**Background**

Owners of houses with dark roofs want solar power that doesn't show from the street. Our installers need a framed, all-black half-cell solar module for them. It is fixed to roof rails and plugged in series with its neighbours. Fitters carry it up by hand, and nobody services it afterwards.

**Goals**

- At least 360 W in standard sunlight.
- One fully shaded cell costs no more than 40% of the power and does no damage.
- From the front, no bright line wider than 1 mm.
- Mass 26 kg at most.
- Leads reach the next module, 20 mm away, whether modules stand upright or lie on their sides.

**Constraints**

- Outline 1722 × 1134 mm with an edge 35 mm high, to suit existing clamps and roof layouts. Nothing behind stands beyond that edge.
- Four M8 bolts hold it on two roof rails that run under its full width, 800 or 1200 mm apart. The bolt rows are 1085 mm apart.
- In that mounting it bears test loads of 5400 Pa on the front and 2400 Pa on the back.
- Open-circuit voltage 45 V at most at 25 °C; short-circuit current 15 A at most, for common inverters.
- Systems to 1000 V DC, class II: 14 mm creepage from live parts to the frame. The string fuse may be as large as 30 A.
- 4 mm PV plugs to IEC 62852. Electrical joints sealed to IP68.
- An earth lug on a 4 mm screw can go on either long side, near either end.
- Outdoors, −40 to +85 °C, with rain and ice that must drain away.
- 1,000,000 a year. Mid-priced, in a market where cost weighs heavily.
- The maker is a solar module assembler with automatic lines. A module is finished about every half minute, so no joint may depend on skilled handwork.

## Design

## What the roof asks

The front test load is 5400 Pa × 1.95 m² = 10.5 kN. Suction is 2400 Pa × 1.95 m² = 4.7 kN, or 1.2 kN a bolt. The frame also grows more than the glass: (23 − 9) × 10⁻⁶ × 1716 mm × 60 K = 1.4 mm over the length.

With a 30 A fuse, the reverse-current test drives 1.35 × 30 = 40.5 A through the module.

## Filling a fixed outline

A 182 × 91 mm half cell gives 0.61 V × 6.33 A = 3.86 W. Six columns with 1 mm gaps are 1097 mm wide. On glass 1128 mm wide that leaves 15.5 mm a side, 1.5 mm over the creepage. Gaps of 1.5 mm would leave only 0.25 mm over it for misplaced strings. Eighteen rows with their ribbons take 1680 of 1716 mm. The 108 cells make 417 W.

| Choice | Taken | Alternative | Why it loses |
|---|---|---|---|
| Cell | 182 × 91 mm | 166 × 83 mm | still only 6 × 18 fit: about 347 W |
| | | 210 × 105 mm | two halves in parallel give 16.9 A at work, over 15 A |
| Circuit | 54 in series, two halves in parallel | 108 in series | 108 × 0.70 V = 75.6 V open, over 45 V |
| Bypass | three diodes | two | one shaded cell costs half the power |
| Laminate | 3.2 mm glass and a backsheet | two panes of 2 mm | 3.9 kg more glass, less 0.8 kg of backsheet, brings the module to about 26.1 kg; the rear pane needs holes |
| Diode housing | three small boxes | one central box | the outer ribbons must run 366 mm further, in a 12 mm lane that already holds a 6 mm ribbon |

Nine cells make a string, and an end ribbon joins two strings into a U of 18. Ribbons across the middle put upper and lower U's in parallel, and the three groups in series. Open voltage is 54 × 0.70 = 37.8 V.

## Keeping copper out of sight

Eleven flat wires of 0.5 × 0.2 mm cross each cell. They cover 11 × 0.5 / 182 = 3% of it, and each bright line is only 0.5 mm wide. The wider ribbons are dark on the front and tinned behind, where the wires are soldered. The encapsulant films are 0.6 mm thick, so 0.3 mm remains between wire or ribbon and the glass.

The middle ribbons are 6 × 0.4 mm. At 40.5 A they give off 40.5² × 0.0074 Ω/m = 12 W/m, spread into the glass.

## A frame that doesn't carry the snow alone

The rails have a lip, a 6 mm groove for the 4.7 mm laminate, a closed chamber and a rear flange. Silicone fills 0.65 mm on each face of the laminate and 1.7 mm at its edge. Each end of the glass moves about 0.7 mm against the frame.

Suppose the frame took all 10.5 kN on four bare feet, 800 mm apart. Each short rail would hand about 870 N to each corner, 461 mm beyond the bolt. With the long rail's own outer load that makes about 490 N·m. On a section modulus of 1,480 mm³ at a bolt slot, the stress is 330 MPa, and the alloy yields near 240.

The roof rails cross the full width, though, 27 mm behind the laminate. Under heavy snow the laminate comes to rest on them. I estimate 140 MPa in the frame and 90 MPa in the glass, both to be tested. In suction nothing props the laminate, and the frame sees 330 × 2400 / 5400 = 147 MPa; the flange's own bending at each bolt is still to be worked out. A frame for bare feet would need much more metal, so I rate this one only for cross rails.

Toothed keys close the mitres. The inner wall of each rail is crimped 0.9 mm in behind a tooth, which one press stroke can do. The crimps' sheared edges are also meant to bond the four rails for earthing; the resistance from rail to rail has to be measured.

## Three boxes behind the middle lane

Ribbon ends rise through 10 mm openings, pass between two terminal plates with 3.3 mm to spare, and are folded onto them. A diode bridges the plates. In shade it loses about 5.5 W, which the flanged copper plates spread into the potting.

Silicone fills each box to 15.5 mm. The highest live metal is at 12 mm, so 3.5 mm covers it. The potting is the seal; the lid only shields it. In the end boxes an M12 gland grips and seals the lead, so a pull doesn't reach the weld.

## What a million a year allows

| Piece | Material | Process | What it asks of the shape |
|---|---|---|---|
| Rails | aluminium 6061-T6, black anodised | extruded, mitred, punched, crimped | one chamber, even walls of 1.3 to 2.5 mm |
| Corner keys | aluminium 6061-T6 | extruded, sawn, tumbled | one section, hollow legs |
| Encapsulant | clear TPE film | cut, laminated, trimmed | thicker than the wires |
| Backsheet | black PET-based film | cut, punched, laminated | 1140 × 1746 mm as laid up, for shrinkage |
| Wires | copper ETP, tinned | cut, all but the plus wires kinked | step within the 1 mm cell gap |
| Ribbons | copper ETP, tinned | sheared, ends of the middle ones bent | inside radius above one thickness |
| Terminal plates | copper ETP, tinned | stamped | holes clear of the bends |
| Boxes, lids | PC V0 | injection moulded | 1° draft, 1.8 mm walls; one slide for the gland boss |
| Seals, pads, potting | silicone | dispensed, cured | open rooms, level tops |

Bought in: tempered glass, half cells, 45 V 30 A Schottky diodes, M12 × 1.5 glands, 4 mm² leads and the PV plugs.

## From glass to lid

1. Solder cells and wires into twelve strings, and these to the ribbons.
2. On the glass, face down, lay film, circuit, film and backsheet, with the ribbon ends fed through. Laminate and trim.
3. Press keys into the short rails. Dispense silicone into the grooves, push on the long rails, then the short ones, and crimp.
4. Solder diodes to plates and stake these into the boxes. Fit the glands, weld the leads and tighten.
5. Bond the boxes on, fold and solder the ribbons, pot, and snap on the lids.
6. Tape the leads down, cure and test.

## Check against the brief

| Target | Verdict |
|---|---|
| 360 W | met: about 410 W after an estimated 7 W lost in wires, ribbons and leads |
| Shaded cell, 40% | met: a third of the power plus 5.5 W, about 35% |
| No damage in shade | not met yet: the diode junction is estimated at 190 °C of its 200, too hot for the pins that hold its plates; to be tested once it runs cooler, along with hot spots in the shaded cell, which the 17 others in its U drive into reverse |
| Bright lines, 1 mm | met: 0.5 mm |
| 26 kg | met: 23 kg |
| Lead reach | met: two leads of 1200 mm for 1914 mm between welds, modules lying end to end |
| Outline and edge | met: 1722 × 1134 × 35 mm; plugs reach 29.4 mm and lids 28.7 mm from the front |
| M8 bolts | met: eight 9 × 14 mm slots, at both spacings, in rows 1085 mm apart |
| 5400 and 2400 Pa | to be tested, on cross rails only |
| 45 V, 15 A | met: 37.8 V, 13.5 A |
| Creepage, 14 mm | 15.5 mm at the sides and 18 mm at the ends as drawn; to be tested with the line's real string placement; class II at 1000 V also takes insulation and wet-leakage tests |
| 30 A fuse | to be tested: the leads bear 44 A and the plugs 30 A, no less than the fuse's own rating; both must still come through the reverse-current test at 1.35 × 30 = 40.5 A |
| PV plugs | met with bought plugs |
| IP68 | to be tested on the finished boxes |
| Earth lug | missed as drawn: the four holes are in the right places, but at 4 mm they leave the screw no play for tolerance; they must grow to 4.5 mm |
| −40 to +85 °C, drainage | to be tested; slots drain the chambers and notches the corners |
| Half-minute pace | to be tested on the line, which must also fold and solder the ribbon ends without skilled hands |
| Cost | not costed; parts and line time must be priced against the market before release |

The weak spots are my own trade-offs:

- **Mounting:** four bare feet would bend the frame for good, and the load under edge clamps is unproven. Since the outline suits existing clamps, a load test in them must set a rating of their own before anyone clamps it.
- **Creepage:** the side margin leaves 1.5 mm for misplaced strings. Column gaps of only 1 mm pay for it, and the line has to show that neighbouring strings don't touch.
- **Diodes:** they run close to their limit, and once potted they can't be replaced. Their plates sit on polycarbonate pins, which soften near 145 °C, so a diode with less loss or larger plates must cool them; the size has to be worked out and may need a bigger box.
- **Boxes:** polycarbonate ages in hot moisture, so the damp-heat test must confirm it.

The model below still has the hot diodes and the tight earth holes. I won't release it until both are changed, the tests and measurements named above are passed, and the sums still open, the flange's bending and the cost, come out right; the clamp test holds back only clamping.

design.py (build123d, millimetres) builds the pieces and their assembly, and ends with product, the parts list, where each made piece names the folder of its shop programs. Its other words: bodies: what moves as one, the first standing still; joins: how the copies of a body hold; order: each copy with the way it comes from, and how far; stands: false if it is held, hung or bolted down; mounted: what a wall, door or bench holds; in_place: wound, tied or threaded where it sits; carries: the load of its use; yearly: how many are made in a year; spec: the ratings, loads, sizes and flows of such a product; tools: tool points with their payload; harnesses: wires and cables with their ends, holds and runs, cut to length.

FILE: design.py
"""All-black solar module: 108 half cells, 410 W, 32.4 V, 12.65 A, for systems to 1000 V."""
from math import pi, radians, tan

from build123d import *


# Pieces lie as on the line, glass down: x across, y along the module, z from the front to the back.
WIDTH, HEIGHT = 1134, 1722
DEPTH = 35

# Frame
LIP = 13
RAIL_WALL, LIP_T, GROOVE, FLANGE_T, RAIL_R = 1.3, 2.5, 6, 2.5, 0.4
LONG_FLANGE, SHORT_FLANGE = 35, 20
SLOT_L, SLOT_W, SLOT_ROWS, SLOT_XS = 14, 9, 1085, (-600, -400, 400, 600)  # for M8 bolts
EARTH_D, EARTH_X = 4, 800
DRAIN_L, DRAIN_W, DRAIN_FROM_END, NOTCH, NOTCH_R = 8, 3, 65, 5, 2
KEY_LEG, KEY_H, KEY_WALL, KEY_TIGHT, KEY_NOSE = 44, 22.4, 2.8, 0.08, 4
KEY_VOID_L, KEY_VOID_XS = 12, (19, 35)
TOOTH_XS, TOOTH_H, TOOTH_LAND, TOOTH_L = (39, 35, 31, 27, 18, 14), 1, 1, 3.5
CRIMP_X, CRIMP_L, CRIMP_W, CRIMP_H = TOOTH_XS[3], 4, 10, 0.9
SLOT_Y = (WIDTH - SLOT_ROWS) / 2
NOTCH_X, NOTCH_Y = WIDTH / 2 - SHORT_FLANGE - NOTCH / 2, SHORT_FLANGE - NOTCH
CHAMBER_W, CHAMBER_H = LIP - 2 * RAIL_WALL, DEPTH - LIP_T - GROOVE - RAIL_WALL - FLANGE_T
CHAMBER_Z = DEPTH - FLANGE_T - CHAMBER_H / 2

# Laminate
PANE_W, PANE_H, PANE_R = 1128, 1716, 2
GLASS_T, EVA_T, CELL_T, BACKSHEET_T = 3.2, 0.6, 0.2, 0.3
FILM_W, FILM_H = 1140, 1746  # the films as laid up: they shrink in the laminator and are then trimmed to the glass
EXIT_D = 10  # openings for the ribbon ends
LAMINATE_T = GLASS_T + 2 * EVA_T + BACKSHEET_T
GLASS_Z = LIP_T + (GROOVE - LAMINATE_T) / 2
CELL_Z = GLASS_Z + GLASS_T + EVA_T
BACK_Z = GLASS_Z + LAMINATE_T

# Cell circuit
CELL_W, CELL_H, CELL_CORNER = 182, 91, 7
COLUMNS, ROWS, COLUMN_GAP, ROW_GAP = 6, 9, 1, 1
MIDDLE_GAP, END_GAP = 3, 2  # from the cells to the ribbons
WIRES, WIRE_PITCH = 11, 15
WIRE_W, WIRE_T = 0.5, 0.2
WIRE_LEG, LEAD_LEG, KINK_RUN, KINK_R = 89, 5.3, 0.6, 0.5
RIBBON_W, END_RIBBON_W, RIBBON_OVER = 6, 5, 3
RIBBON_T, RIBBON_R, RISE_X, FOLD_L = 0.4, 0.8, 2, 10
COLUMN_PITCH, ROW_PITCH = CELL_W + COLUMN_GAP, CELL_H + ROW_GAP
STRING_L = ROWS * ROW_PITCH - ROW_GAP
STRING_Y = RIBBON_W / 2 + MIDDLE_GAP + STRING_L / 2
END_RIBBON_Y = STRING_Y + STRING_L / 2 + END_GAP + END_RIBBON_W / 2
GROUP_PITCH = 2 * COLUMN_PITCH
GROUP_XS = (-GROUP_PITCH, 0, GROUP_PITCH)
COLUMN_XS = [(i - (COLUMNS - 1) / 2) * COLUMN_PITCH for i in range(COLUMNS)]
WIRE_XS = [(i - (WIRES - 1) / 2) * WIRE_PITCH for i in range(WIRES)]
END_RIBBON_L = COLUMN_PITCH + 2 * (WIRE_XS[-1] + RIBBON_OVER)
ON_CELL = (CELL_T + WIRE_T) / 2

# Junction boxes, heights from their underside
BOX_L, BOX_W, BOX_H, BOX_R, WALL, DRAFT, SHUT_OFF = 80, 36, 18, 4, 1.8, 1, 3
PAD_T, POTTING_H, LID_W, WINDOW_D, ANVIL_D = 1, 15.5, 45, 14, 8
POST_Y, POST_D, PIN_D, HEAD_D, HEAD_H = 7, 3.6, 2, 3.5, 1
PLATE_X, PLATE_L, PLATE_W, PLATE_T, PLATE_Z, PLATE_R, PLATE_HOLE, FIN_H = 5.5, 25, 29, 0.8, 7, 0.8, 2.4, 5
DIODE_D, DIODE_L, DIODE_Y, DIODE_SPAN, DIODE_LEAD_W, DIODE_LEAD_T = 9, 9, 9.5, 28, 2.2, 0.6
CATCH_X, CATCH_W, CATCH_H, CATCH_OUT, CATCH_PLAY = 26, 9, 8, 1, 0.3
HOOK_W, HOOK_T, HOOK_BITE, HOOK_NOSE = 7, 1.8, 0.7, 4.5
LID_PLAY, LID_RIB, LID_RIB_H, LEAD_IN = 0.2, 1.3, 2, 0.8
CABLE_D, CABLE_L, CORE_D, CORE_L, BOSS_D, BOSS_L = 5.7, 1200, 2.6, 8, 16, 6
POST_X, WELD_X, BOSS_X = PLATE_X + PLATE_L / 2, PLATE_X + PLATE_L - CORE_L / 2, BOX_L / 2 + BOSS_L
CABLE_Z = PLATE_Z + PLATE_T + CORE_D / 2
HOOK_Y, HOOK_L = BOX_W / 2 + CATCH_OUT + LID_PLAY, CATCH_H + CATCH_PLAY
BARB_Y = BOX_W / 2 + CATCH_OUT - CATCH_H * tan(radians(DRAFT)) - HOOK_BITE
BOX_Z = BACK_Z + PAD_T
RIBBON_Z = CELL_Z + CELL_T / 2 - RIBBON_T
FOLD_Z = BOX_Z + PLATE_Z + PLATE_T + RIBBON_T / 2 - RIBBON_Z
RIBBON_RISE = FOLD_Z + FOLD_L - (2 - pi / 2) * RIBBON_R  # an end before it is folded

# Cable glands M12 x 1.5 to EN 62444 with their sealing washers
INLET_D, INLET_PITCH, INLET_L, HEX_AF, HEX_H, CAP_D, CAP_L, CAP_TOP = 12, 1.5, 8, 15, 3.5, 16.8, 16.5, 22
WASHER_T, WASHER_SQUEEZE = 1.2, 0.2
SHOULDER_X = BOSS_X + WASHER_T - WASHER_SQUEEZE

# Locking 4 mm PV connectors to IEC 62852 (PV female, PV male)
PLUG_D, PLUG_BODY_L, GLAND_D, GLAND_L, NUT_L = 18.8, 12, 14, 16, 19
BARREL_D, BARREL_L, STEP_D, STEP_L = 8, 22.5, 9.2, 4.5
SLEEVE_D, MOUTH_D, MOUTH_L, BORE_D, BORE_L = 12, 9.7, 5, 8.1, 23
CONTACT_D, CONTACT_L, CRIMP_D, RING_BORE, RING_CORD = 4, 10, 5, 7.5, 1.25
LATCH_X, LATCH_W, LATCH_T, BRIDGE_L = 7, 4, 1.2, 8
PLUG_X, PLUG_Y = 90, 20
SIDE_TAPE, PLUG_TAPE = (500, 600), (170, 25)  # x and z of the tapes that hold each lead for shipping
BOX_LOOP, PLUG_TAIL = 310, 81  # lengths of lead before the first tape and after the last

UP = (Align.CENTER, Align.CENTER, Align.MIN)
DOWN = (Align.CENTER, Align.CENTER, Align.MAX)
CORNER = (Align.MIN, Align.MIN)
TURNS = (Rot(0, 0, 0), Rot(0, 0, 180))
PLATE_SEATS = [turn * Pos(0, 0, PLATE_Z) for turn in TURNS]
DIODE_SEAT = Pos(0, DIODE_Y, PLATE_Z + PLATE_T + DIODE_LEAD_T / 2)
GLAND_SEAT = Pos(SHOULDER_X, 0, CABLE_Z) * Rot(0, 90, 0)


def rail_section(flange):
    """Lip, groove for the laminate, closed chamber and rear flange."""
    with BuildSketch() as section:
        Rectangle(LIP, DEPTH, align=CORNER)
        with Locations((0, DEPTH - FLANGE_T)):
            Rectangle(flange, FLANGE_T, align=CORNER)
        with Locations((RAIL_WALL, LIP_T)):
            Rectangle(LIP, GROOVE, align=CORNER, mode=Mode.SUBTRACT)
        with Locations((LIP / 2, CHAMBER_Z)):
            Rectangle(CHAMBER_W, CHAMBER_H, mode=Mode.SUBTRACT)
        fillet(section.vertices(), RAIL_R)
    return section.sketch


def mitred(section, length):
    with BuildPart() as run:
        with BuildSketch(Plane.YZ):
            add(section)
        extrude(amount=length / 2, both=True)
        with BuildSketch():
            Polygon((-length / 2, 0), (length / 2, 0), (0, length / 2), align=None)
        extrude(amount=DEPTH, mode=Mode.INTERSECT)
    return run.part


def drained_rail(length, flange, crimped):
    with BuildPart() as rail:
        add(mitred(rail_section(flange), length))
        with BuildSketch(Plane.XY.offset(DEPTH)):
            with Locations((0, LIP / 2)), GridLocations(length - 2 * DRAIN_FROM_END, 0, 2, 1):
                SlotOverall(DRAIN_L, DRAIN_W)
        extrude(amount=-FLANGE_T, mode=Mode.SUBTRACT)
        if crimped:  # with the mitres shut, the inner wall is punched in behind a tooth of each key
            x = length / 2 - RAIL_WALL - CRIMP_X + CRIMP_L / 2
            for face, mode in ((LIP - RAIL_WALL, Mode.ADD), (LIP, Mode.SUBTRACT)):
                with BuildSketch(Plane.YZ.offset(-x), Plane.YZ.offset(x)), Locations((face - CRIMP_H / 2, CHAMBER_Z)):
                    Trapezoid(CRIMP_W, CRIMP_H, 20, rotation=90)
                extrude(amount=CRIMP_L / 2, both=True, mode=mode)
    return rail.part


def make_long_rail(crimped=True):
    with BuildPart() as rail:
        add(drained_rail(HEIGHT, LONG_FLANGE, crimped))
        with BuildSketch(Plane.XY.offset(DEPTH)):
            with Locations([(x, SLOT_Y) for x in SLOT_XS]):
                SlotOverall(SLOT_L, SLOT_W)
            with Locations((-EARTH_X, SLOT_Y), (EARTH_X, SLOT_Y)):
                Circle(EARTH_D / 2)
        extrude(amount=-FLANGE_T, mode=Mode.SUBTRACT)
    return rail.part


def make_short_rail(crimped=True):
    with BuildPart() as rail:
        add(drained_rail(WIDTH, SHORT_FLANGE, crimped))
        with BuildSketch(Plane.XY.offset(DEPTH)):  # corner drains
            with Locations((NOTCH_X, NOTCH_Y)):
                RectangleRounded(3 * NOTCH, 2 * NOTCH, NOTCH_R, align=CORNER)
            mirror(about=Plane.YZ)
        extrude(amount=-FLANGE_T, mode=Mode.SUBTRACT)
    return rail.part


def key_section():
    """Two hollow legs, with saw teeth; the rails' crimps lock behind them and, sheared bare, bond the frame for earthing."""
    crest = CHAMBER_W + KEY_TIGHT
    root = crest - TOOTH_H
    nose = KEY_LEG - KEY_NOSE
    teeth = [point for x in TOOTH_XS for point in ((x + TOOTH_L, root), (x + TOOTH_LAND, crest), (x, crest), (x, root))]
    with BuildSketch() as section:
        Polygon((1, 1), (2, 0), (nose, 0), (KEY_LEG, TOOTH_H), (KEY_LEG, root), *teeth, (root, root), align=None)
        with Locations([(x, root / 2) for x in KEY_VOID_XS]):
            SlotOverall(KEY_VOID_L, root - 2 * KEY_WALL, mode=Mode.SUBTRACT)
        mirror(about=Plane((0, 0, 0), z_dir=(1, -1, 0)))
        fillet(section.vertices().sort_by_distance((root, root))[0], TOOTH_H)
        with Locations((root / 2, root / 2)):
            Circle(root / 2 - KEY_WALL, mode=Mode.SUBTRACT)
    return section.sketch


def make_corner_key():
    with BuildPart() as key:
        extrude(key_section(), KEY_H / 2, both=True)
    return key.part


def edge_seal(length):
    """Silicone as it cures between groove and laminate."""
    with BuildSketch() as section:
        with Locations((RAIL_WALL, LIP_T)):
            Rectangle(LIP - RAIL_WALL, GROOVE, align=CORNER)
        fillet(section.vertices().group_by(Axis.X)[0], RAIL_R)
        with Locations(((WIDTH - PANE_W) / 2, GLASS_Z)):
            Rectangle(LIP, LAMINATE_T, align=CORNER, mode=Mode.SUBTRACT)
    return mitred(section.sketch, length)


def make_long_seal():
    return edge_seal(HEIGHT)


def make_short_seal():
    return edge_seal(WIDTH)


def pane(thickness, exits=()):
    """One layer of the laminate, with openings for the ribbon ends."""
    with BuildPart() as layer:
        with BuildSketch():
            RectangleRounded(PANE_W, PANE_H, PANE_R)
            for x in exits:
                with Locations((x, 0)):
                    Circle(EXIT_D / 2, mode=Mode.SUBTRACT)
        extrude(amount=thickness)
    return layer.part


def make_front_glass():
    return pane(GLASS_T)


def make_front_encapsulant():
    # Both films are drawn flat; in the laminator they melt and flow round cells, wires and ribbons
    return pane(EVA_T)


def make_rear_encapsulant():
    return pane(EVA_T, GROUP_XS)


def make_backsheet():
    return pane(BACKSHEET_T, GROUP_XS)


def make_half_cell():
    """Minus on the front, plus on the back."""
    with BuildPart() as cell:
        with BuildSketch() as outline:
            Rectangle(CELL_W, CELL_H)
            chamfer(outline.vertices().group_by(Axis.Y)[-1], CELL_CORNER)
        extrude(amount=CELL_T / 2, both=True)
    return cell.part


def kinked_wire(leg):
    """Comes along the back of a cell or ribbon, and steps through the gap to the next cell's front."""
    with BuildPart() as wire:
        with BuildLine(Plane.YZ):
            FilletPolyline((-leg, ON_CELL), (-KINK_RUN / 2, ON_CELL), (KINK_RUN / 2, -ON_CELL), (WIRE_LEG, -ON_CELL), radius=KINK_R)
        with BuildSketch(Plane.XZ.offset(leg)), Locations((0, ON_CELL)):
            Rectangle(WIRE_W, WIRE_T)
        sweep()
    return wire.part


def make_link_wire():
    return kinked_wire(WIRE_LEG)


def make_minus_wire():
    return kinked_wire(LEAD_LEG)


def make_plus_wire():
    with BuildPart() as wire:
        with BuildSketch(Plane.XZ.offset(WIRE_LEG)), Locations((0, ON_CELL)):
            Rectangle(WIRE_W, WIRE_T)
        extrude(amount=-WIRE_LEG - LEAD_LEG)
    return wire.part


def make_end_ribbon():
    with BuildPart() as ribbon:
        Box(END_RIBBON_L, END_RIBBON_W, RIBBON_T, align=UP)
    return ribbon.part


def make_inner_ribbon(folded=True):
    """From the box at x = 0 to the next; each end rises between the terminal plates and is folded down on one."""
    tip = [(RISE_X + FOLD_L, FOLD_Z), (RISE_X, FOLD_Z)] if folded else [(RISE_X, RIBBON_RISE)]
    end = [*tip, (RISE_X, RIBBON_T / 2)]
    with BuildPart() as ribbon:
        with BuildLine(Plane.XZ):
            FilletPolyline(*end, *[(GROUP_PITCH - x, z) for x, z in reversed(end)], radius=RIBBON_R)
        with BuildSketch(Plane.YZ.offset(GROUP_PITCH / 2)), Locations((0, RIBBON_T / 2)):
            Rectangle(RIBBON_W, RIBBON_T)
        sweep()
    return ribbon.part


def make_outer_ribbon(folded=True):
    with BuildPart() as ribbon:
        add(make_inner_ribbon(folded))
        split(bisect_by=Plane.YZ.offset(END_RIBBON_L / 2), keep=Keep.BOTTOM)
    return ribbon.part


def box_form(inset):
    """The box's drafted outside, or with an inset of one wall its room."""
    with BuildPart() as form:
        with BuildSketch(Plane.XY.offset(BOX_H)):
            RectangleRounded(BOX_L - 2 * inset, BOX_W - 2 * inset, BOX_R - inset)
        extrude(amount=inset - BOX_H, taper=DRAFT)
        fillet(form.edges().group_by(Axis.Z)[0], 1.5 * WALL - inset)
    return form.part


def make_middle_box(staked=True):
    with BuildPart() as box:
        add(box_form(0))
        with BuildSketch(Plane.XY.offset(BOX_H)), GridLocations(2 * CATCH_X, 0, 2, 1):  # catches for the lid
            Rectangle(CATCH_W, BOX_W + 2 * CATCH_OUT)
        extrude(amount=-CATCH_H, taper=DRAFT)
        add(box_form(WALL), mode=Mode.SUBTRACT)
        Hole(WINDOW_D / 2)  # for the ribbon ends
        with BuildSketch(Plane.XY.offset(WALL)), GridLocations(2 * POST_X, 2 * POST_Y, 2, 2):
            Circle(POST_D / 2)
        extrude(amount=PLATE_Z - WALL, taper=DRAFT)
        with Locations((0, 0, PLATE_Z + PLATE_T)), GridLocations(2 * POST_X, 2 * POST_Y, 2, 2):
            Cylinder(PIN_D / 2, PLATE_T, align=DOWN)
            tip = HEAD_D if staked else PIN_D  # heat-staked over the terminal plates
            Cylinder(tip / 2, HEAD_H * (HEAD_D / tip) ** 2, align=UP)
    return box.part


def make_end_box(staked=True, inlet=INLET_D):
    with BuildPart() as box:
        with BuildSketch(Plane.YZ.offset(BOSS_X)), Locations((0, CABLE_Z)):  # boss for the gland
            Circle(BOSS_D / 2)
        extrude(amount=-BOSS_L - WALL, taper=-DRAFT)
        add(box_form(WALL), mode=Mode.SUBTRACT)
        add(make_middle_box(staked))
        with Locations(GLAND_SEAT):
            Hole(inlet / 2, INLET_L + WALL)
        with Locations((WELD_X, 0)):  # lets the lower electrode under the plate when the lead is welded on
            Hole(ANVIL_D / 2)
    return box.part


def make_cable_gland():
    """Tightened: inside the cap, claws close a rubber seal all round the cable's jacket and grip it."""
    with BuildPart() as gland:
        with Locations((0, 0, CAP_TOP)):
            Cylinder(CAP_D / 2, CAP_L, align=DOWN)
        fillet(gland.edges().sort_by(Axis.Z)[-1], 3)
        Cylinder(CAP_D / 2, HEX_H, align=UP)
        with Locations((0, 0, -INLET_L)):
            Cylinder(INLET_D / 2, CAP_TOP, align=UP)
        with BuildSketch():  # spanner flats on collar and cap
            RegularPolygon(HEX_AF / 2, 6, major_radius=False, rotation=30)
        extrude(amount=CAP_TOP, both=True, mode=Mode.INTERSECT)
        Hole(CABLE_D / 2)
    return gland.part


def make_gland_washer():
    with BuildPart() as washer:
        Cylinder(HEX_AF / 2, WASHER_T, align=DOWN)
        Hole(INLET_D / 2)
    return washer.part


def hook_windows():
    """The room above each barb, open through the lid."""
    with BuildPart() as windows:
        with BuildSketch(Plane.XY.offset(WALL)), Locations((CATCH_X, (BARB_Y + HOOK_Y) / 2)):
            flare = 2 * (HOOK_L + WALL) * tan(radians(SHUT_OFF))
            Rectangle(HOOK_W + flare, HOOK_Y - BARB_Y + flare)
        extrude(amount=-HOOK_L - WALL, taper=SHUT_OFF)
        mirror(about=Plane.XZ)
        mirror(about=Plane.YZ)
    return windows.part


def make_lid():
    root, tip = HOOK_Y + HOOK_L * tan(radians(SHUT_OFF)), -HOOK_L - HOOK_NOSE
    with BuildPart() as lid:
        with BuildSketch(Plane.YZ.offset(CATCH_X)):
            Polygon((root, 0), (HOOK_Y, -HOOK_L), (BARB_Y, -HOOK_L), (BARB_Y, -HOOK_L - 0.5),
                    (HOOK_Y + LEAD_IN, tip), (HOOK_Y + 0.75 * HOOK_T, tip), (root + HOOK_T, 0), align=None)
        extrude(amount=HOOK_W / 2, both=True)
        with BuildSketch(), Locations((CATCH_X, HOOK_Y)):
            Rectangle(HOOK_W, HOOK_W)
        extrude(amount=tip, taper=DRAFT, mode=Mode.INTERSECT)
        mirror(about=Plane.XZ)
        mirror(about=Plane.YZ)
        with BuildSketch():
            RectangleRounded(BOX_L, LID_W, BOX_R)
        extrude(amount=WALL, taper=DRAFT)
        fillet(lid.edges().group_by(Axis.Z)[-1], 0.5)
        add(hook_windows(), mode=Mode.SUBTRACT)
        with BuildSketch():  # rib that locates it in the box
            inset = WALL + LID_PLAY
            RectangleRounded(BOX_L - 2 * inset, BOX_W - 2 * inset, BOX_R - inset)
            offset(amount=-LID_RIB, mode=Mode.SUBTRACT)
        extrude(amount=-LID_RIB_H)
        chamfer(lid.faces(Select.LAST).sort_by(Axis.Z)[0].outer_wire().edges(), LEAD_IN)
    return lid.part


def make_box_pad():
    """Silicone adhesive as it cures under a box, sealing all round the ribbon opening."""
    with BuildPart() as pad:
        with BuildSketch():
            RectangleRounded(BOX_L, BOX_W, BOX_R)
            Circle(WINDOW_D / 2, mode=Mode.SUBTRACT)
        extrude(amount=PAD_T)
    return pad.part


def make_terminal_plate():
    """Two edges are bent up to shed the diode's heat."""
    with BuildPart() as plate:
        with BuildSketch(Plane.YZ.offset(PLATE_X)):
            with Locations((0, FIN_H)):
                RectangleRounded(PLATE_W, 2 * FIN_H, PLATE_R + PLATE_T)
                offset(amount=-PLATE_T, mode=Mode.SUBTRACT)
            Rectangle(PLATE_W, 2 * FIN_H, mode=Mode.INTERSECT)
        extrude(amount=PLATE_L)
        with Locations((POST_X, -POST_Y), (POST_X, POST_Y)):
            Hole(PLATE_HOLE / 2)
    return plate.part


def make_bypass_diode():
    """R-6 case with flattened leads, cathode toward +x."""
    with BuildPart() as diode:
        Cylinder(DIODE_D / 2, DIODE_L, rotation=(0, 90, 0))
        Box(DIODE_SPAN, DIODE_LEAD_W, DIODE_LEAD_T)
    return diode.part


def make_middle_potting():
    covered = [make_middle_box(), DIODE_SEAT * make_bypass_diode(), *[seat * make_terminal_plate() for seat in PLATE_SEATS],
               *[turn * Pos(0, 0, RIBBON_Z - BOX_Z) * make_outer_ribbon() for turn in TURNS]]
    with BuildPart() as potting:
        add(box_form(WALL))
        split(bisect_by=Plane.XY.offset(POTTING_H), keep=Keep.BOTTOM)
        with Locations((0, 0, WALL)):  # down through floor, pad and backsheet, round the ribbons
            Cylinder(WINDOW_D / 2, WALL + PAD_T, align=DOWN)
            Cylinder(EXIT_D / 2, WALL + BOX_Z - CELL_Z, align=DOWN)
        with Locations((0, 0, PLATE_Z)), GridLocations(2 * POST_X, 2 * POST_Y, 2, 2):
            Cylinder(PLATE_HOLE / 2, PLATE_T, align=UP, mode=Mode.SUBTRACT)
        for piece in covered:
            add(piece, mode=Mode.SUBTRACT)
    return potting.part


def make_end_potting():
    with BuildPart() as potting:
        add(make_middle_potting())
        with Locations((WELD_X, 0)):
            Cylinder(ANVIL_D / 2, WALL, align=UP)
        with Locations(GLAND_SEAT * Pos(0, 0, -INLET_L)):
            Cylinder(INLET_D / 2, WALL, align=DOWN)
        with Locations(Pos(PLATE_X + PLATE_L, 0, CABLE_Z) * Rot(0, 90, 0)):  # round the cable and its welded core
            Cylinder(CABLE_D / 2, BOX_L, align=UP, mode=Mode.SUBTRACT)
            Box(CORE_D, CORE_D, CORE_L, align=DOWN, mode=Mode.SUBTRACT)
    return potting.part


def plug_body():
    """The cable leaves at z = 0, through the gland under the nut."""
    with BuildPart() as body:
        with Locations((0, 0, NUT_L)):
            Cylinder(PLUG_D / 2, PLUG_BODY_L, align=UP)
            chamfer(body.edges().filter_by(GeomType.CIRCLE), 0.8)
            Cylinder(GLAND_D / 2, GLAND_L, align=DOWN)
            Cylinder(CABLE_D / 2, GLAND_L, align=DOWN, mode=Mode.SUBTRACT)
        Hole(CRIMP_D / 2)
    return body.part


def make_female_housing():
    shoulder = NUT_L + PLUG_BODY_L
    out = LATCH_X + LATCH_T
    with BuildPart() as housing:
        add(plug_body())
        with Locations((0, 0, shoulder)):
            Cylinder(STEP_D / 2, STEP_L, align=UP)
            Cylinder(BARREL_D / 2, BARREL_L, align=UP)
            Hole(CRIMP_D / 2)
        with BuildSketch(Plane.XY.offset(shoulder + STEP_L / 2)):  # O-ring groove
            Circle(STEP_D / 2)
            Circle(RING_BORE / 2, mode=Mode.SUBTRACT)
        extrude(amount=0.7 * RING_CORD, both=True, mode=Mode.SUBTRACT)
        with BuildSketch(Plane.XZ):  # latch arms
            with Locations((0, shoulder)):
                Polygon((LATCH_X, 0), (out, 0), (out, BRIDGE_L + 0.2), (out + 0.7, BRIDGE_L + 0.2),
                        (out - 0.4, BRIDGE_L + 4), (LATCH_X, BRIDGE_L + 4), align=None)
            mirror(about=Plane.YZ)
        extrude(amount=LATCH_W / 2, both=True)
    return housing.part


def make_male_housing():
    mouth = NUT_L + PLUG_BODY_L + BORE_L
    with BuildPart() as housing:
        add(plug_body())
        with BuildSketch(Plane.XY.offset(mouth)):  # bridges that the latch arms catch behind
            RectangleRounded(PLUG_D, LATCH_W + 3, 1)
            Rectangle(2 * (LATCH_X + LATCH_T + 0.1), LATCH_W + 0.4, mode=Mode.SUBTRACT)
        extrude(amount=-BRIDGE_L)
        with Locations((0, 0, mouth)):
            Cylinder(SLEEVE_D / 2, BORE_L, align=DOWN)
            CounterBoreHole(BORE_D / 2, MOUTH_D / 2, MOUTH_L, BORE_L)
    return housing.part


def make_gland_nut():
    with BuildPart() as nut:
        Cylinder(PLUG_D / 2, NUT_L, align=UP)
        fillet(nut.edges().sort_by(Axis.Z)[0], 3)
        with PolarLocations(PLUG_D / 2 + 0.7, 8):
            Cylinder(1.5, NUT_L, align=UP, mode=Mode.SUBTRACT)
        with Locations((0, 0, NUT_L)):
            CounterBoreHole(CABLE_D / 2, GLAND_D / 2, GLAND_L)
    return nut.part


def make_socket_contact():
    with BuildPart() as contact:
        Cylinder(CRIMP_D / 2, PLUG_BODY_L + BARREL_L - 2, align=UP)
        with Locations(contact.faces().sort_by(Axis.Z)[-1]):
            Hole(CONTACT_D / 2, CONTACT_L)
    return contact.part


def make_pin_contact():
    with BuildPart() as contact:
        Cylinder(CRIMP_D / 2, PLUG_BODY_L, align=UP)
        Cylinder(CONTACT_D / 2, PLUG_BODY_L + CONTACT_L, align=UP)
        fillet(contact.edges().sort_by(Axis.Z)[-1], 1)
    return contact.part


# The module stands on a short rail, its glass toward -y.
MODULE = Pos(0, 0, HEIGHT / 2) * Rot(-90, 0, 0)
LONG_SIDES = [MODULE * turn * Pos(WIDTH / 2, 0) * Rot(0, 0, 90) for turn in TURNS]  # right, left
SHORT_SIDES = [MODULE * turn * Pos(0, -HEIGHT / 2) for turn in TURNS]  # top, bottom
KEYS = [side * Pos(end * (WIDTH / 2 - RAIL_WALL), RAIL_WALL, CHAMBER_Z) * Rot(0, 0, angle)
        for side in SHORT_SIDES for end, angle in ((-1, 0), (1, 90))]
# A string's plus end is its +y: outward in the even columns, toward the middle in the odd ones.
STRINGS = [MODULE * Pos(x, half * STRING_Y, CELL_Z) * TURNS[(column + (half < 0)) % 2]
           for half in (-1, 1) for column, x in enumerate(COLUMN_XS)]
CELLS = [string * Pos(0, (row - (ROWS - 1) / 2) * ROW_PITCH) for string in STRINGS for row in range(ROWS)]
MINUS_WIRES, LINK_WIRES, PLUS_WIRES = [[string * Pos(x, (gap - ROWS / 2) * ROW_PITCH) for string in STRINGS for gap in gaps for x in WIRE_XS]
                                       for gaps in ([0], range(1, ROWS), [ROWS])]
END_RIBBONS = [MODULE * Pos(x, half * END_RIBBON_Y, RIBBON_Z) for half in (-1, 1) for x in GROUP_XS]
BOXES = [MODULE * Pos(x, 0, BOX_Z) * TURNS[x < 0] for x in GROUP_XS]  # minus, middle, plus
DIODES = [box * DIODE_SEAT * TURNS[x < 0] for box, x in zip(BOXES, GROUP_XS)]
# The leads are taped to the backsheet and their plugs lie on the bottom rail
MALE, FEMALE = PLUGS = [Pos(side * PLUG_X, PLUG_Y, LIP + PLUG_D / 2) * Rot(0, -side * 90, 90) for side in (-1, 1)]


def copies(piece, places):
    return [place * piece for place in places]


if __name__ == "__main__":
    assembly = Compound(children=[
        *copies(make_long_rail(), LONG_SIDES),  # Long rail
        *copies(make_short_rail(), SHORT_SIDES),  # Short rail
        *copies(make_corner_key(), KEYS),  # Corner key
        *copies(make_long_seal(), LONG_SIDES),  # Long seal
        *copies(make_short_seal(), SHORT_SIDES),  # Short seal
        MODULE * Pos(0, 0, GLASS_Z) * make_front_glass(),  # Front glass-1
        MODULE * Pos(0, 0, CELL_Z - EVA_T) * make_front_encapsulant(),  # Front encapsulant-1
        MODULE * Pos(0, 0, CELL_Z) * make_rear_encapsulant(),  # Rear encapsulant-1
        MODULE * Pos(0, 0, BACK_Z - BACKSHEET_T) * make_backsheet(),  # Backsheet-1
        *copies(make_half_cell(), CELLS),  # Half cell
        *copies(make_minus_wire(), MINUS_WIRES),  # Minus wire
        *copies(make_link_wire(), LINK_WIRES),  # Link wire
        *copies(make_plus_wire(), PLUS_WIRES),  # Plus wire
        *copies(make_end_ribbon(), END_RIBBONS),  # End ribbon
        *copies(make_inner_ribbon(), [MODULE * Pos(x, 0, RIBBON_Z) for x in GROUP_XS[:2]]),  # Inner ribbon
        *copies(make_outer_ribbon(), [box * Pos(0, 0, RIBBON_Z - BOX_Z) for box in BOXES[::2]]),  # Outer ribbon
        *copies(make_box_pad(), [box * Pos(0, 0, -PAD_T) for box in BOXES]),  # Box pad
        *copies(make_end_box(), BOXES[::2]),  # End box
        BOXES[1] * make_middle_box(),  # Middle box-1
        *copies(make_terminal_plate(), [box * seat for box in BOXES for seat in PLATE_SEATS]),  # Terminal plate
        *copies(make_bypass_diode(), DIODES),  # Bypass diode
        *copies(make_gland_washer(), [box * GLAND_SEAT for box in BOXES[::2]]),  # Gland washer
        *copies(make_cable_gland(), [box * GLAND_SEAT for box in BOXES[::2]]),  # Cable gland
        *copies(make_end_potting(), BOXES[::2]),  # End potting
        BOXES[1] * make_middle_potting(),  # Middle potting-1
        *copies(make_lid(), [box * Pos(0, 0, BOX_H) for box in BOXES]),  # Lid
        MALE * make_male_housing(),  # Male housing-1
        MALE * Pos(0, 0, NUT_L) * make_pin_contact(),  # Pin contact-1
        MALE * make_gland_nut(),  # Male gland nut-1
        FEMALE * make_female_housing(),  # Female housing-1
        FEMALE * Pos(0, 0, NUT_L) * make_socket_contact(),  # Socket contact-1
        FEMALE * make_gland_nut(),  # Female gland nut-1
        FEMALE * Pos(0, 0, NUT_L + PLUG_BODY_L + STEP_L / 2) * Torus((RING_BORE + RING_CORD) / 2, RING_CORD / 2),  # Plug O-ring-1
    ])


def named(piece, count, batch=0):
    return [f"{piece}-{batch * count + i + 1}" for i in range(count)]


def made(piece, material, finish, **more):
    return {piece: {"folder": piece.lower().replace(" ", "_"), "material": material, "finish": finish, **more}}


def put(*names, way=(0, 1, 0), travel=40):
    return {"put": names, "from": way, "travel": travel}


def lead(pole, number, side, plate, nut):
    """A ready-made 4 mm2 lead: its stripped end goes straight in through the gland and is welded on the staked outer plate."""
    box, plug, gland = BOXES[1 + side], PLUGS[number - 1], f"Cable gland-{number}"
    grip_x = SHOULDER_X + CAP_TOP - CAP_L / 2
    weld, grip = [(box * Pos(x, 0, CABLE_Z)).position for x in (PLATE_X + PLATE_L - 1, grip_x)]
    inside = grip_x - PLATE_X - PLATE_L
    tapes = {name: {"by": "tape", "on": "Backsheet-1", "after": "Lid-1", "at": [side * x, BACK_Z + CABLE_D / 2, z], "along": along}
             for name, (x, z), along in (("side", SIDE_TAPE, [0, 0, -1]), ("foot", PLUG_TAPE, [-side, 0, 0]))}
    return {"name": f"{pole} lead", "after": gland,
            "ends": {"box": {"on": plate, "by": "weld", "at": weld, "out": [side, 0, 0]},
                     "plug": {"drawn": nut, "by": "MC4", "at": plug.position, "out": [side, 0, 0], "keyed": "male on minus, female on plus"}},
            "holds": {"gland": {"by": gland, "at": grip, "along": [side, 0, 0]}, **tapes},
            "runs": [["box", inside, "gland", BOX_LOOP, "side", CABLE_L - inside - BOX_LOOP - PLUG_TAIL, "foot", PLUG_TAIL, "plug"]],
            "cables": [{"kind": "1x4 PV cable", "d": CABLE_D, "from": "box", "to": "plug", "cores": [[pole, "1", "1", "black", 13.5]]}]}


end_ribbons, middle_ribbons = named("End ribbon", 6), ["Outer ribbon-1", "Inner ribbon-1", "Inner ribbon-2", "Outer ribbon-2"]
boxes, pottings = ["End box-1", "Middle box-1", "End box-2"], ["End potting-1", "Middle potting-1", "End potting-2"]
plates, seals = named("Terminal plate", 6), named("Long seal", 2) + named("Short seal", 2)

joins, string_steps, box_steps = [], [], []
for n in range(len(STRINGS)):  # from minus to plus: wires, cell, wires, ... cell, wires
    cells = named("Half cell", ROWS, n)
    wires = [named("Minus wire", WIRES, n), *[named("Link wire", WIRES, n * (ROWS - 1) + i) for i in range(ROWS - 1)],
             named("Plus wire", WIRES, n)]
    ribbons = [middle_ribbons[(n % COLUMNS + 1) // 2], end_ribbons[n // 2]]
    series = [ribbons[n % 2], *cells, ribbons[1 - n % 2]]
    joins += [[wire, other, "solder"] for i, row in enumerate(wires) for wire in row for other in series[i:i + 2]]
    joins += [[cell, f"{face} encapsulant-1", "glue"] for cell in cells for face in ("Front", "Rear")]
    steps = [put(*wires[0]), *[step for cell, row in zip(cells, wires[1:]) for step in (put(cell, travel=2), put(*row, travel=2))]]
    string_steps += [{"group": f"string {n + 1}", "steps": steps}, put(f"@string {n + 1}", travel=25)]
joins += [["Front glass-1", "Front encapsulant-1", "glue"], ["Front encapsulant-1", "Rear encapsulant-1", "glue"],
          ["Rear encapsulant-1", "Backsheet-1", "glue"]]  # the film itself is the glue, laminated 14 minutes at 145 C
joins += [[seal, other, "glue"] for seal in seals for other in (seal.replace("seal", "rail"), "Front glass-1", "Backsheet-1")]
joins += [[f"Corner key-{i + 1}", rail, "crimp"] for i, long in enumerate((2, 1, 1, 2))
          for rail in (f"Short rail-{i // 2 + 1}", f"Long rail-{long}")]
joins += [[plate, middle_ribbons[i], "solder"] for plate, i in zip(plates, (0, 1, 2, 1, 3, 2))]
joins += [[f"{kind} housing-1", "Short rail-2", "rests"] for kind in ("Male", "Female")]
for i, box in enumerate(boxes):
    pad, diode, pair = f"Box pad-{i + 1}", f"Bypass diode-{i + 1}", named("Terminal plate", 2, i)
    joins += [[pad, "Backsheet-1", "glue"], [pad, box, "glue"], [pottings[i], box, "glue"], [f"Lid-{i + 1}", box, "snap"]]
    joins += [join for plate in pair for join in ([box, plate, "stake"], [diode, plate, "solder"])]
    steps = [put(box), {"group": f"bypass {i + 1}", "steps": [put(*pair), put(diode)]}, put(f"@bypass {i + 1}")]
    if box.startswith("End"):  # the lead is welded and its gland tightened before the box is bonded on
        steps += [put(box.replace("End box", part), way=(i - 1, 0, 0)) for part in ("Gland washer", "Cable gland")]
    box_steps += [{"group": f"box {i + 1}", "steps": steps}, put(f"@box {i + 1}")]

COPPER = "copper ETP"  # wire and ribbon come soft and tinned on the reel
ALLOY = "aluminium 6061-T6"
BOX_PLASTIC = "PC V0"
ENCAPSULANT = "TPE"
BACK_FILM = "PET"
MASKED = "#5a5a5a paint"  # the ribbon comes dark on its front only; wires and plates meet its tinned back
GLAND = "cable gland M12 x 1.5, IP68, for cables of 3 to 6.5, with strain relief and sealing washer"
INLET_THREAD = {"male": False, "d": INLET_D, "pitch": INLET_PITCH, "from": [BOSS_X, 0, CABLE_Z], "to": [BOX_L / 2 - WALL, 0, CABLE_Z]}
MALE_PLUG, FEMALE_PLUG = [f"4 mm PV cable connector, {kind}, 1000 V 30 A IP68" for kind in ("male", "female")]
product = {
    "name": "All-black 108 half-cell solar module, 410 W",
    "yearly": 1000000,
    "pieces": {
        **made("Long rail", ALLOY, "black anodised aluminium", set=True),
        **made("Short rail", ALLOY, "black anodised aluminium", set=True),
        **made("Corner key", ALLOY, "aluminium"),
        **made("Long seal", "silicone", "black rubber"),
        **made("Short seal", "silicone", "black rubber"),
        **made("Front encapsulant", ENCAPSULANT, "clear"),
        **made("Rear encapsulant", ENCAPSULANT, "clear"),
        **made("Backsheet", BACK_FILM, "#2c2c2e plastic"),
        **made("Link wire", COPPER, "tin"),
        **made("Minus wire", COPPER, "tin"),
        **made("Plus wire", COPPER, "tin"),
        **made("End ribbon", COPPER, MASKED),
        **made("Inner ribbon", COPPER, MASKED, set=True),
        **made("Outer ribbon", COPPER, MASKED, set=True),
        **made("Box pad", "silicone", "black rubber"),
        **made("End box", BOX_PLASTIC, "black plastic", set=True, threads=[INLET_THREAD]),
        **made("Middle box", BOX_PLASTIC, "black plastic", set=True),
        **made("Lid", BOX_PLASTIC, "black plastic"),
        **made("Terminal plate", COPPER, "tin"),
        **made("End potting", "silicone", "black rubber"),
        **made("Middle potting", "silicone", "black rubber"),
        "Front glass": {"bought": "tempered low-iron solar glass 1716 x 1128 x 3.2, anti-reflective", "material": "toughened glass",
                        "finish": "clear", "grams": 15480},
        # The cells give 417 W, of which wires, ribbons and leads lose 7. Their dark face is a nitride coat
        "Half cell": {"bought": "mono PERC solar half cell 182 x 91, 11 busbars, 0.61 V 6.33 A", "material": "silicon",
                      "finish": "#1a1a1e plastic", "grams": 6.5},
        # Only the diode's leads are copper; its case is epoxy round a silicon chip
        "Bypass diode": {"bought": "Schottky diode 45 V 30 A, R-6, junction to 200 C", "material": "copper", "finish": "black plastic", "grams": 2},
        "Cable gland": {"bought": GLAND, "material": "PA6 V0", "finish": "black plastic", "grams": 4,
                        "threads": [{**INLET_THREAD, "male": True, "from": [0, 0, 0], "to": [0, 0, -INLET_L]}]},
        "Gland washer": {"bought": GLAND, "material": "rubber EPDM", "finish": "black rubber", "grams": 0.1},
        "Male housing": {"bought": MALE_PLUG, "material": "PC V0", "finish": "black plastic", "grams": 7},
        "Male gland nut": {"bought": MALE_PLUG, "material": "PC V0", "finish": "black plastic", "grams": 3},
        "Pin contact": {"bought": MALE_PLUG, "material": "copper", "finish": "tin", "grams": 2},
        "Female housing": {"bought": FEMALE_PLUG, "material": "PC V0", "finish": "black plastic", "grams": 7},
        "Female gland nut": {"bought": FEMALE_PLUG, "material": "PC V0", "finish": "black plastic", "grams": 3},
        "Socket contact": {"bought": FEMALE_PLUG, "material": "copper", "finish": "tin", "grams": 2},
        "Plug O-ring": {"bought": FEMALE_PLUG, "material": "silicone", "finish": "red rubber", "grams": 0.1},
    },
    "bodies": {"module": []},
    "joins": joins,
    "harnesses": [lead("Minus", 1, -1, "Terminal plate-1", "Male gland nut-1"), lead("Plus", 2, 1, "Terminal plate-5", "Female gland nut-1")],
    "order": [
        put("Front glass-1"), put("Front encapsulant-1"),
        # On the line the strings are joined to the ribbons while held just above the glass
        {"group": "cell circuit", "steps": [put(*end_ribbons, *middle_ribbons), *string_steps]},
        put("@cell circuit", travel=5), put("Rear encapsulant-1", travel=25), put("Backsheet-1", travel=25),
        *[{"put": [seal], "in_place": "poured"} for seal in seals],  # dispensed into the grooves before the rails go on
        put("Long rail-1", way=(1, 0, 0)), put("Long rail-2", way=(-1, 0, 0)),
        *[step for n, side in ((1, 1), (2, -1)) for step in (
            {"group": f"keyed rail {n}", "steps": [put(f"Short rail-{n}"), put(f"Corner key-{2 * n - 1}", way=(-side, 0, 0), travel=60),
                                                   put(f"Corner key-{2 * n}", way=(side, 0, 0), travel=60)]},
            put(f"@keyed rail {n}", way=(0, 0, side), travel=60))],
        # The plugs are crimped onto their cables and come with the end boxes
        put("Male housing-1", "Pin contact-1", "Male gland nut-1", way=(0, 0, 1)),
        put("Female housing-1", "Socket contact-1", "Female gland nut-1", "Plug O-ring-1", way=(0, 0, 1)),
        {"put": named("Box pad", 3), "in_place": "poured"}, *box_steps,
        {"put": pottings, "in_place": "poured"}, put(*named("Lid", 3)),
    ],
    "stands": False,
    # Four M8 bolts hold it on two roof rails that cross its whole width, at either span. Its load rating is for this mounting:
    # under heavy snow the laminate comes to rest on those rails, and the frame sees 140 MPa.
    "mounted": named("Long rail", 2),
    "carries": [{"on": ["Front glass-1"], "newtons": 10500, "way": [0, 1, 0]}],  # test load of 5400 Pa
    # Volts are the system's limit (the module gives 32.4), watts lost those of one diode in shade.
    # IP68 holds for boxes and mated plugs. The string's fuse, 30 A at most, lies outside; the leads bear 44 A on a surface (EN 50618).
    "spec": {"size": [WIDTH, DEPTH, HEIGHT], "grams": 23000, "volts": 1000, "amps": 12.65, "hz": 0, "ka": 0.0135,
             "watts_lost": 5.5, "cooling": "AN", "ip": "IP68", "use": "roof, outdoor", "celsius": [-40, 85],
             "mates": [["Male housing-1", "PV male"], ["Female housing-1", "PV female"],
                       *[[rail, face] for rail in named("Long rail", 2) for face in ("mounting slot 9 x 14", "earthing point 4")]],
             # Unplugged with the current off, though the cells keep their voltage in light
             "swap": {"pull": [0, -1, 0], "grip": "Long rail-1", "release": "four M8 bolts and the plugs' latches", "live": False, "tools": True}},
}
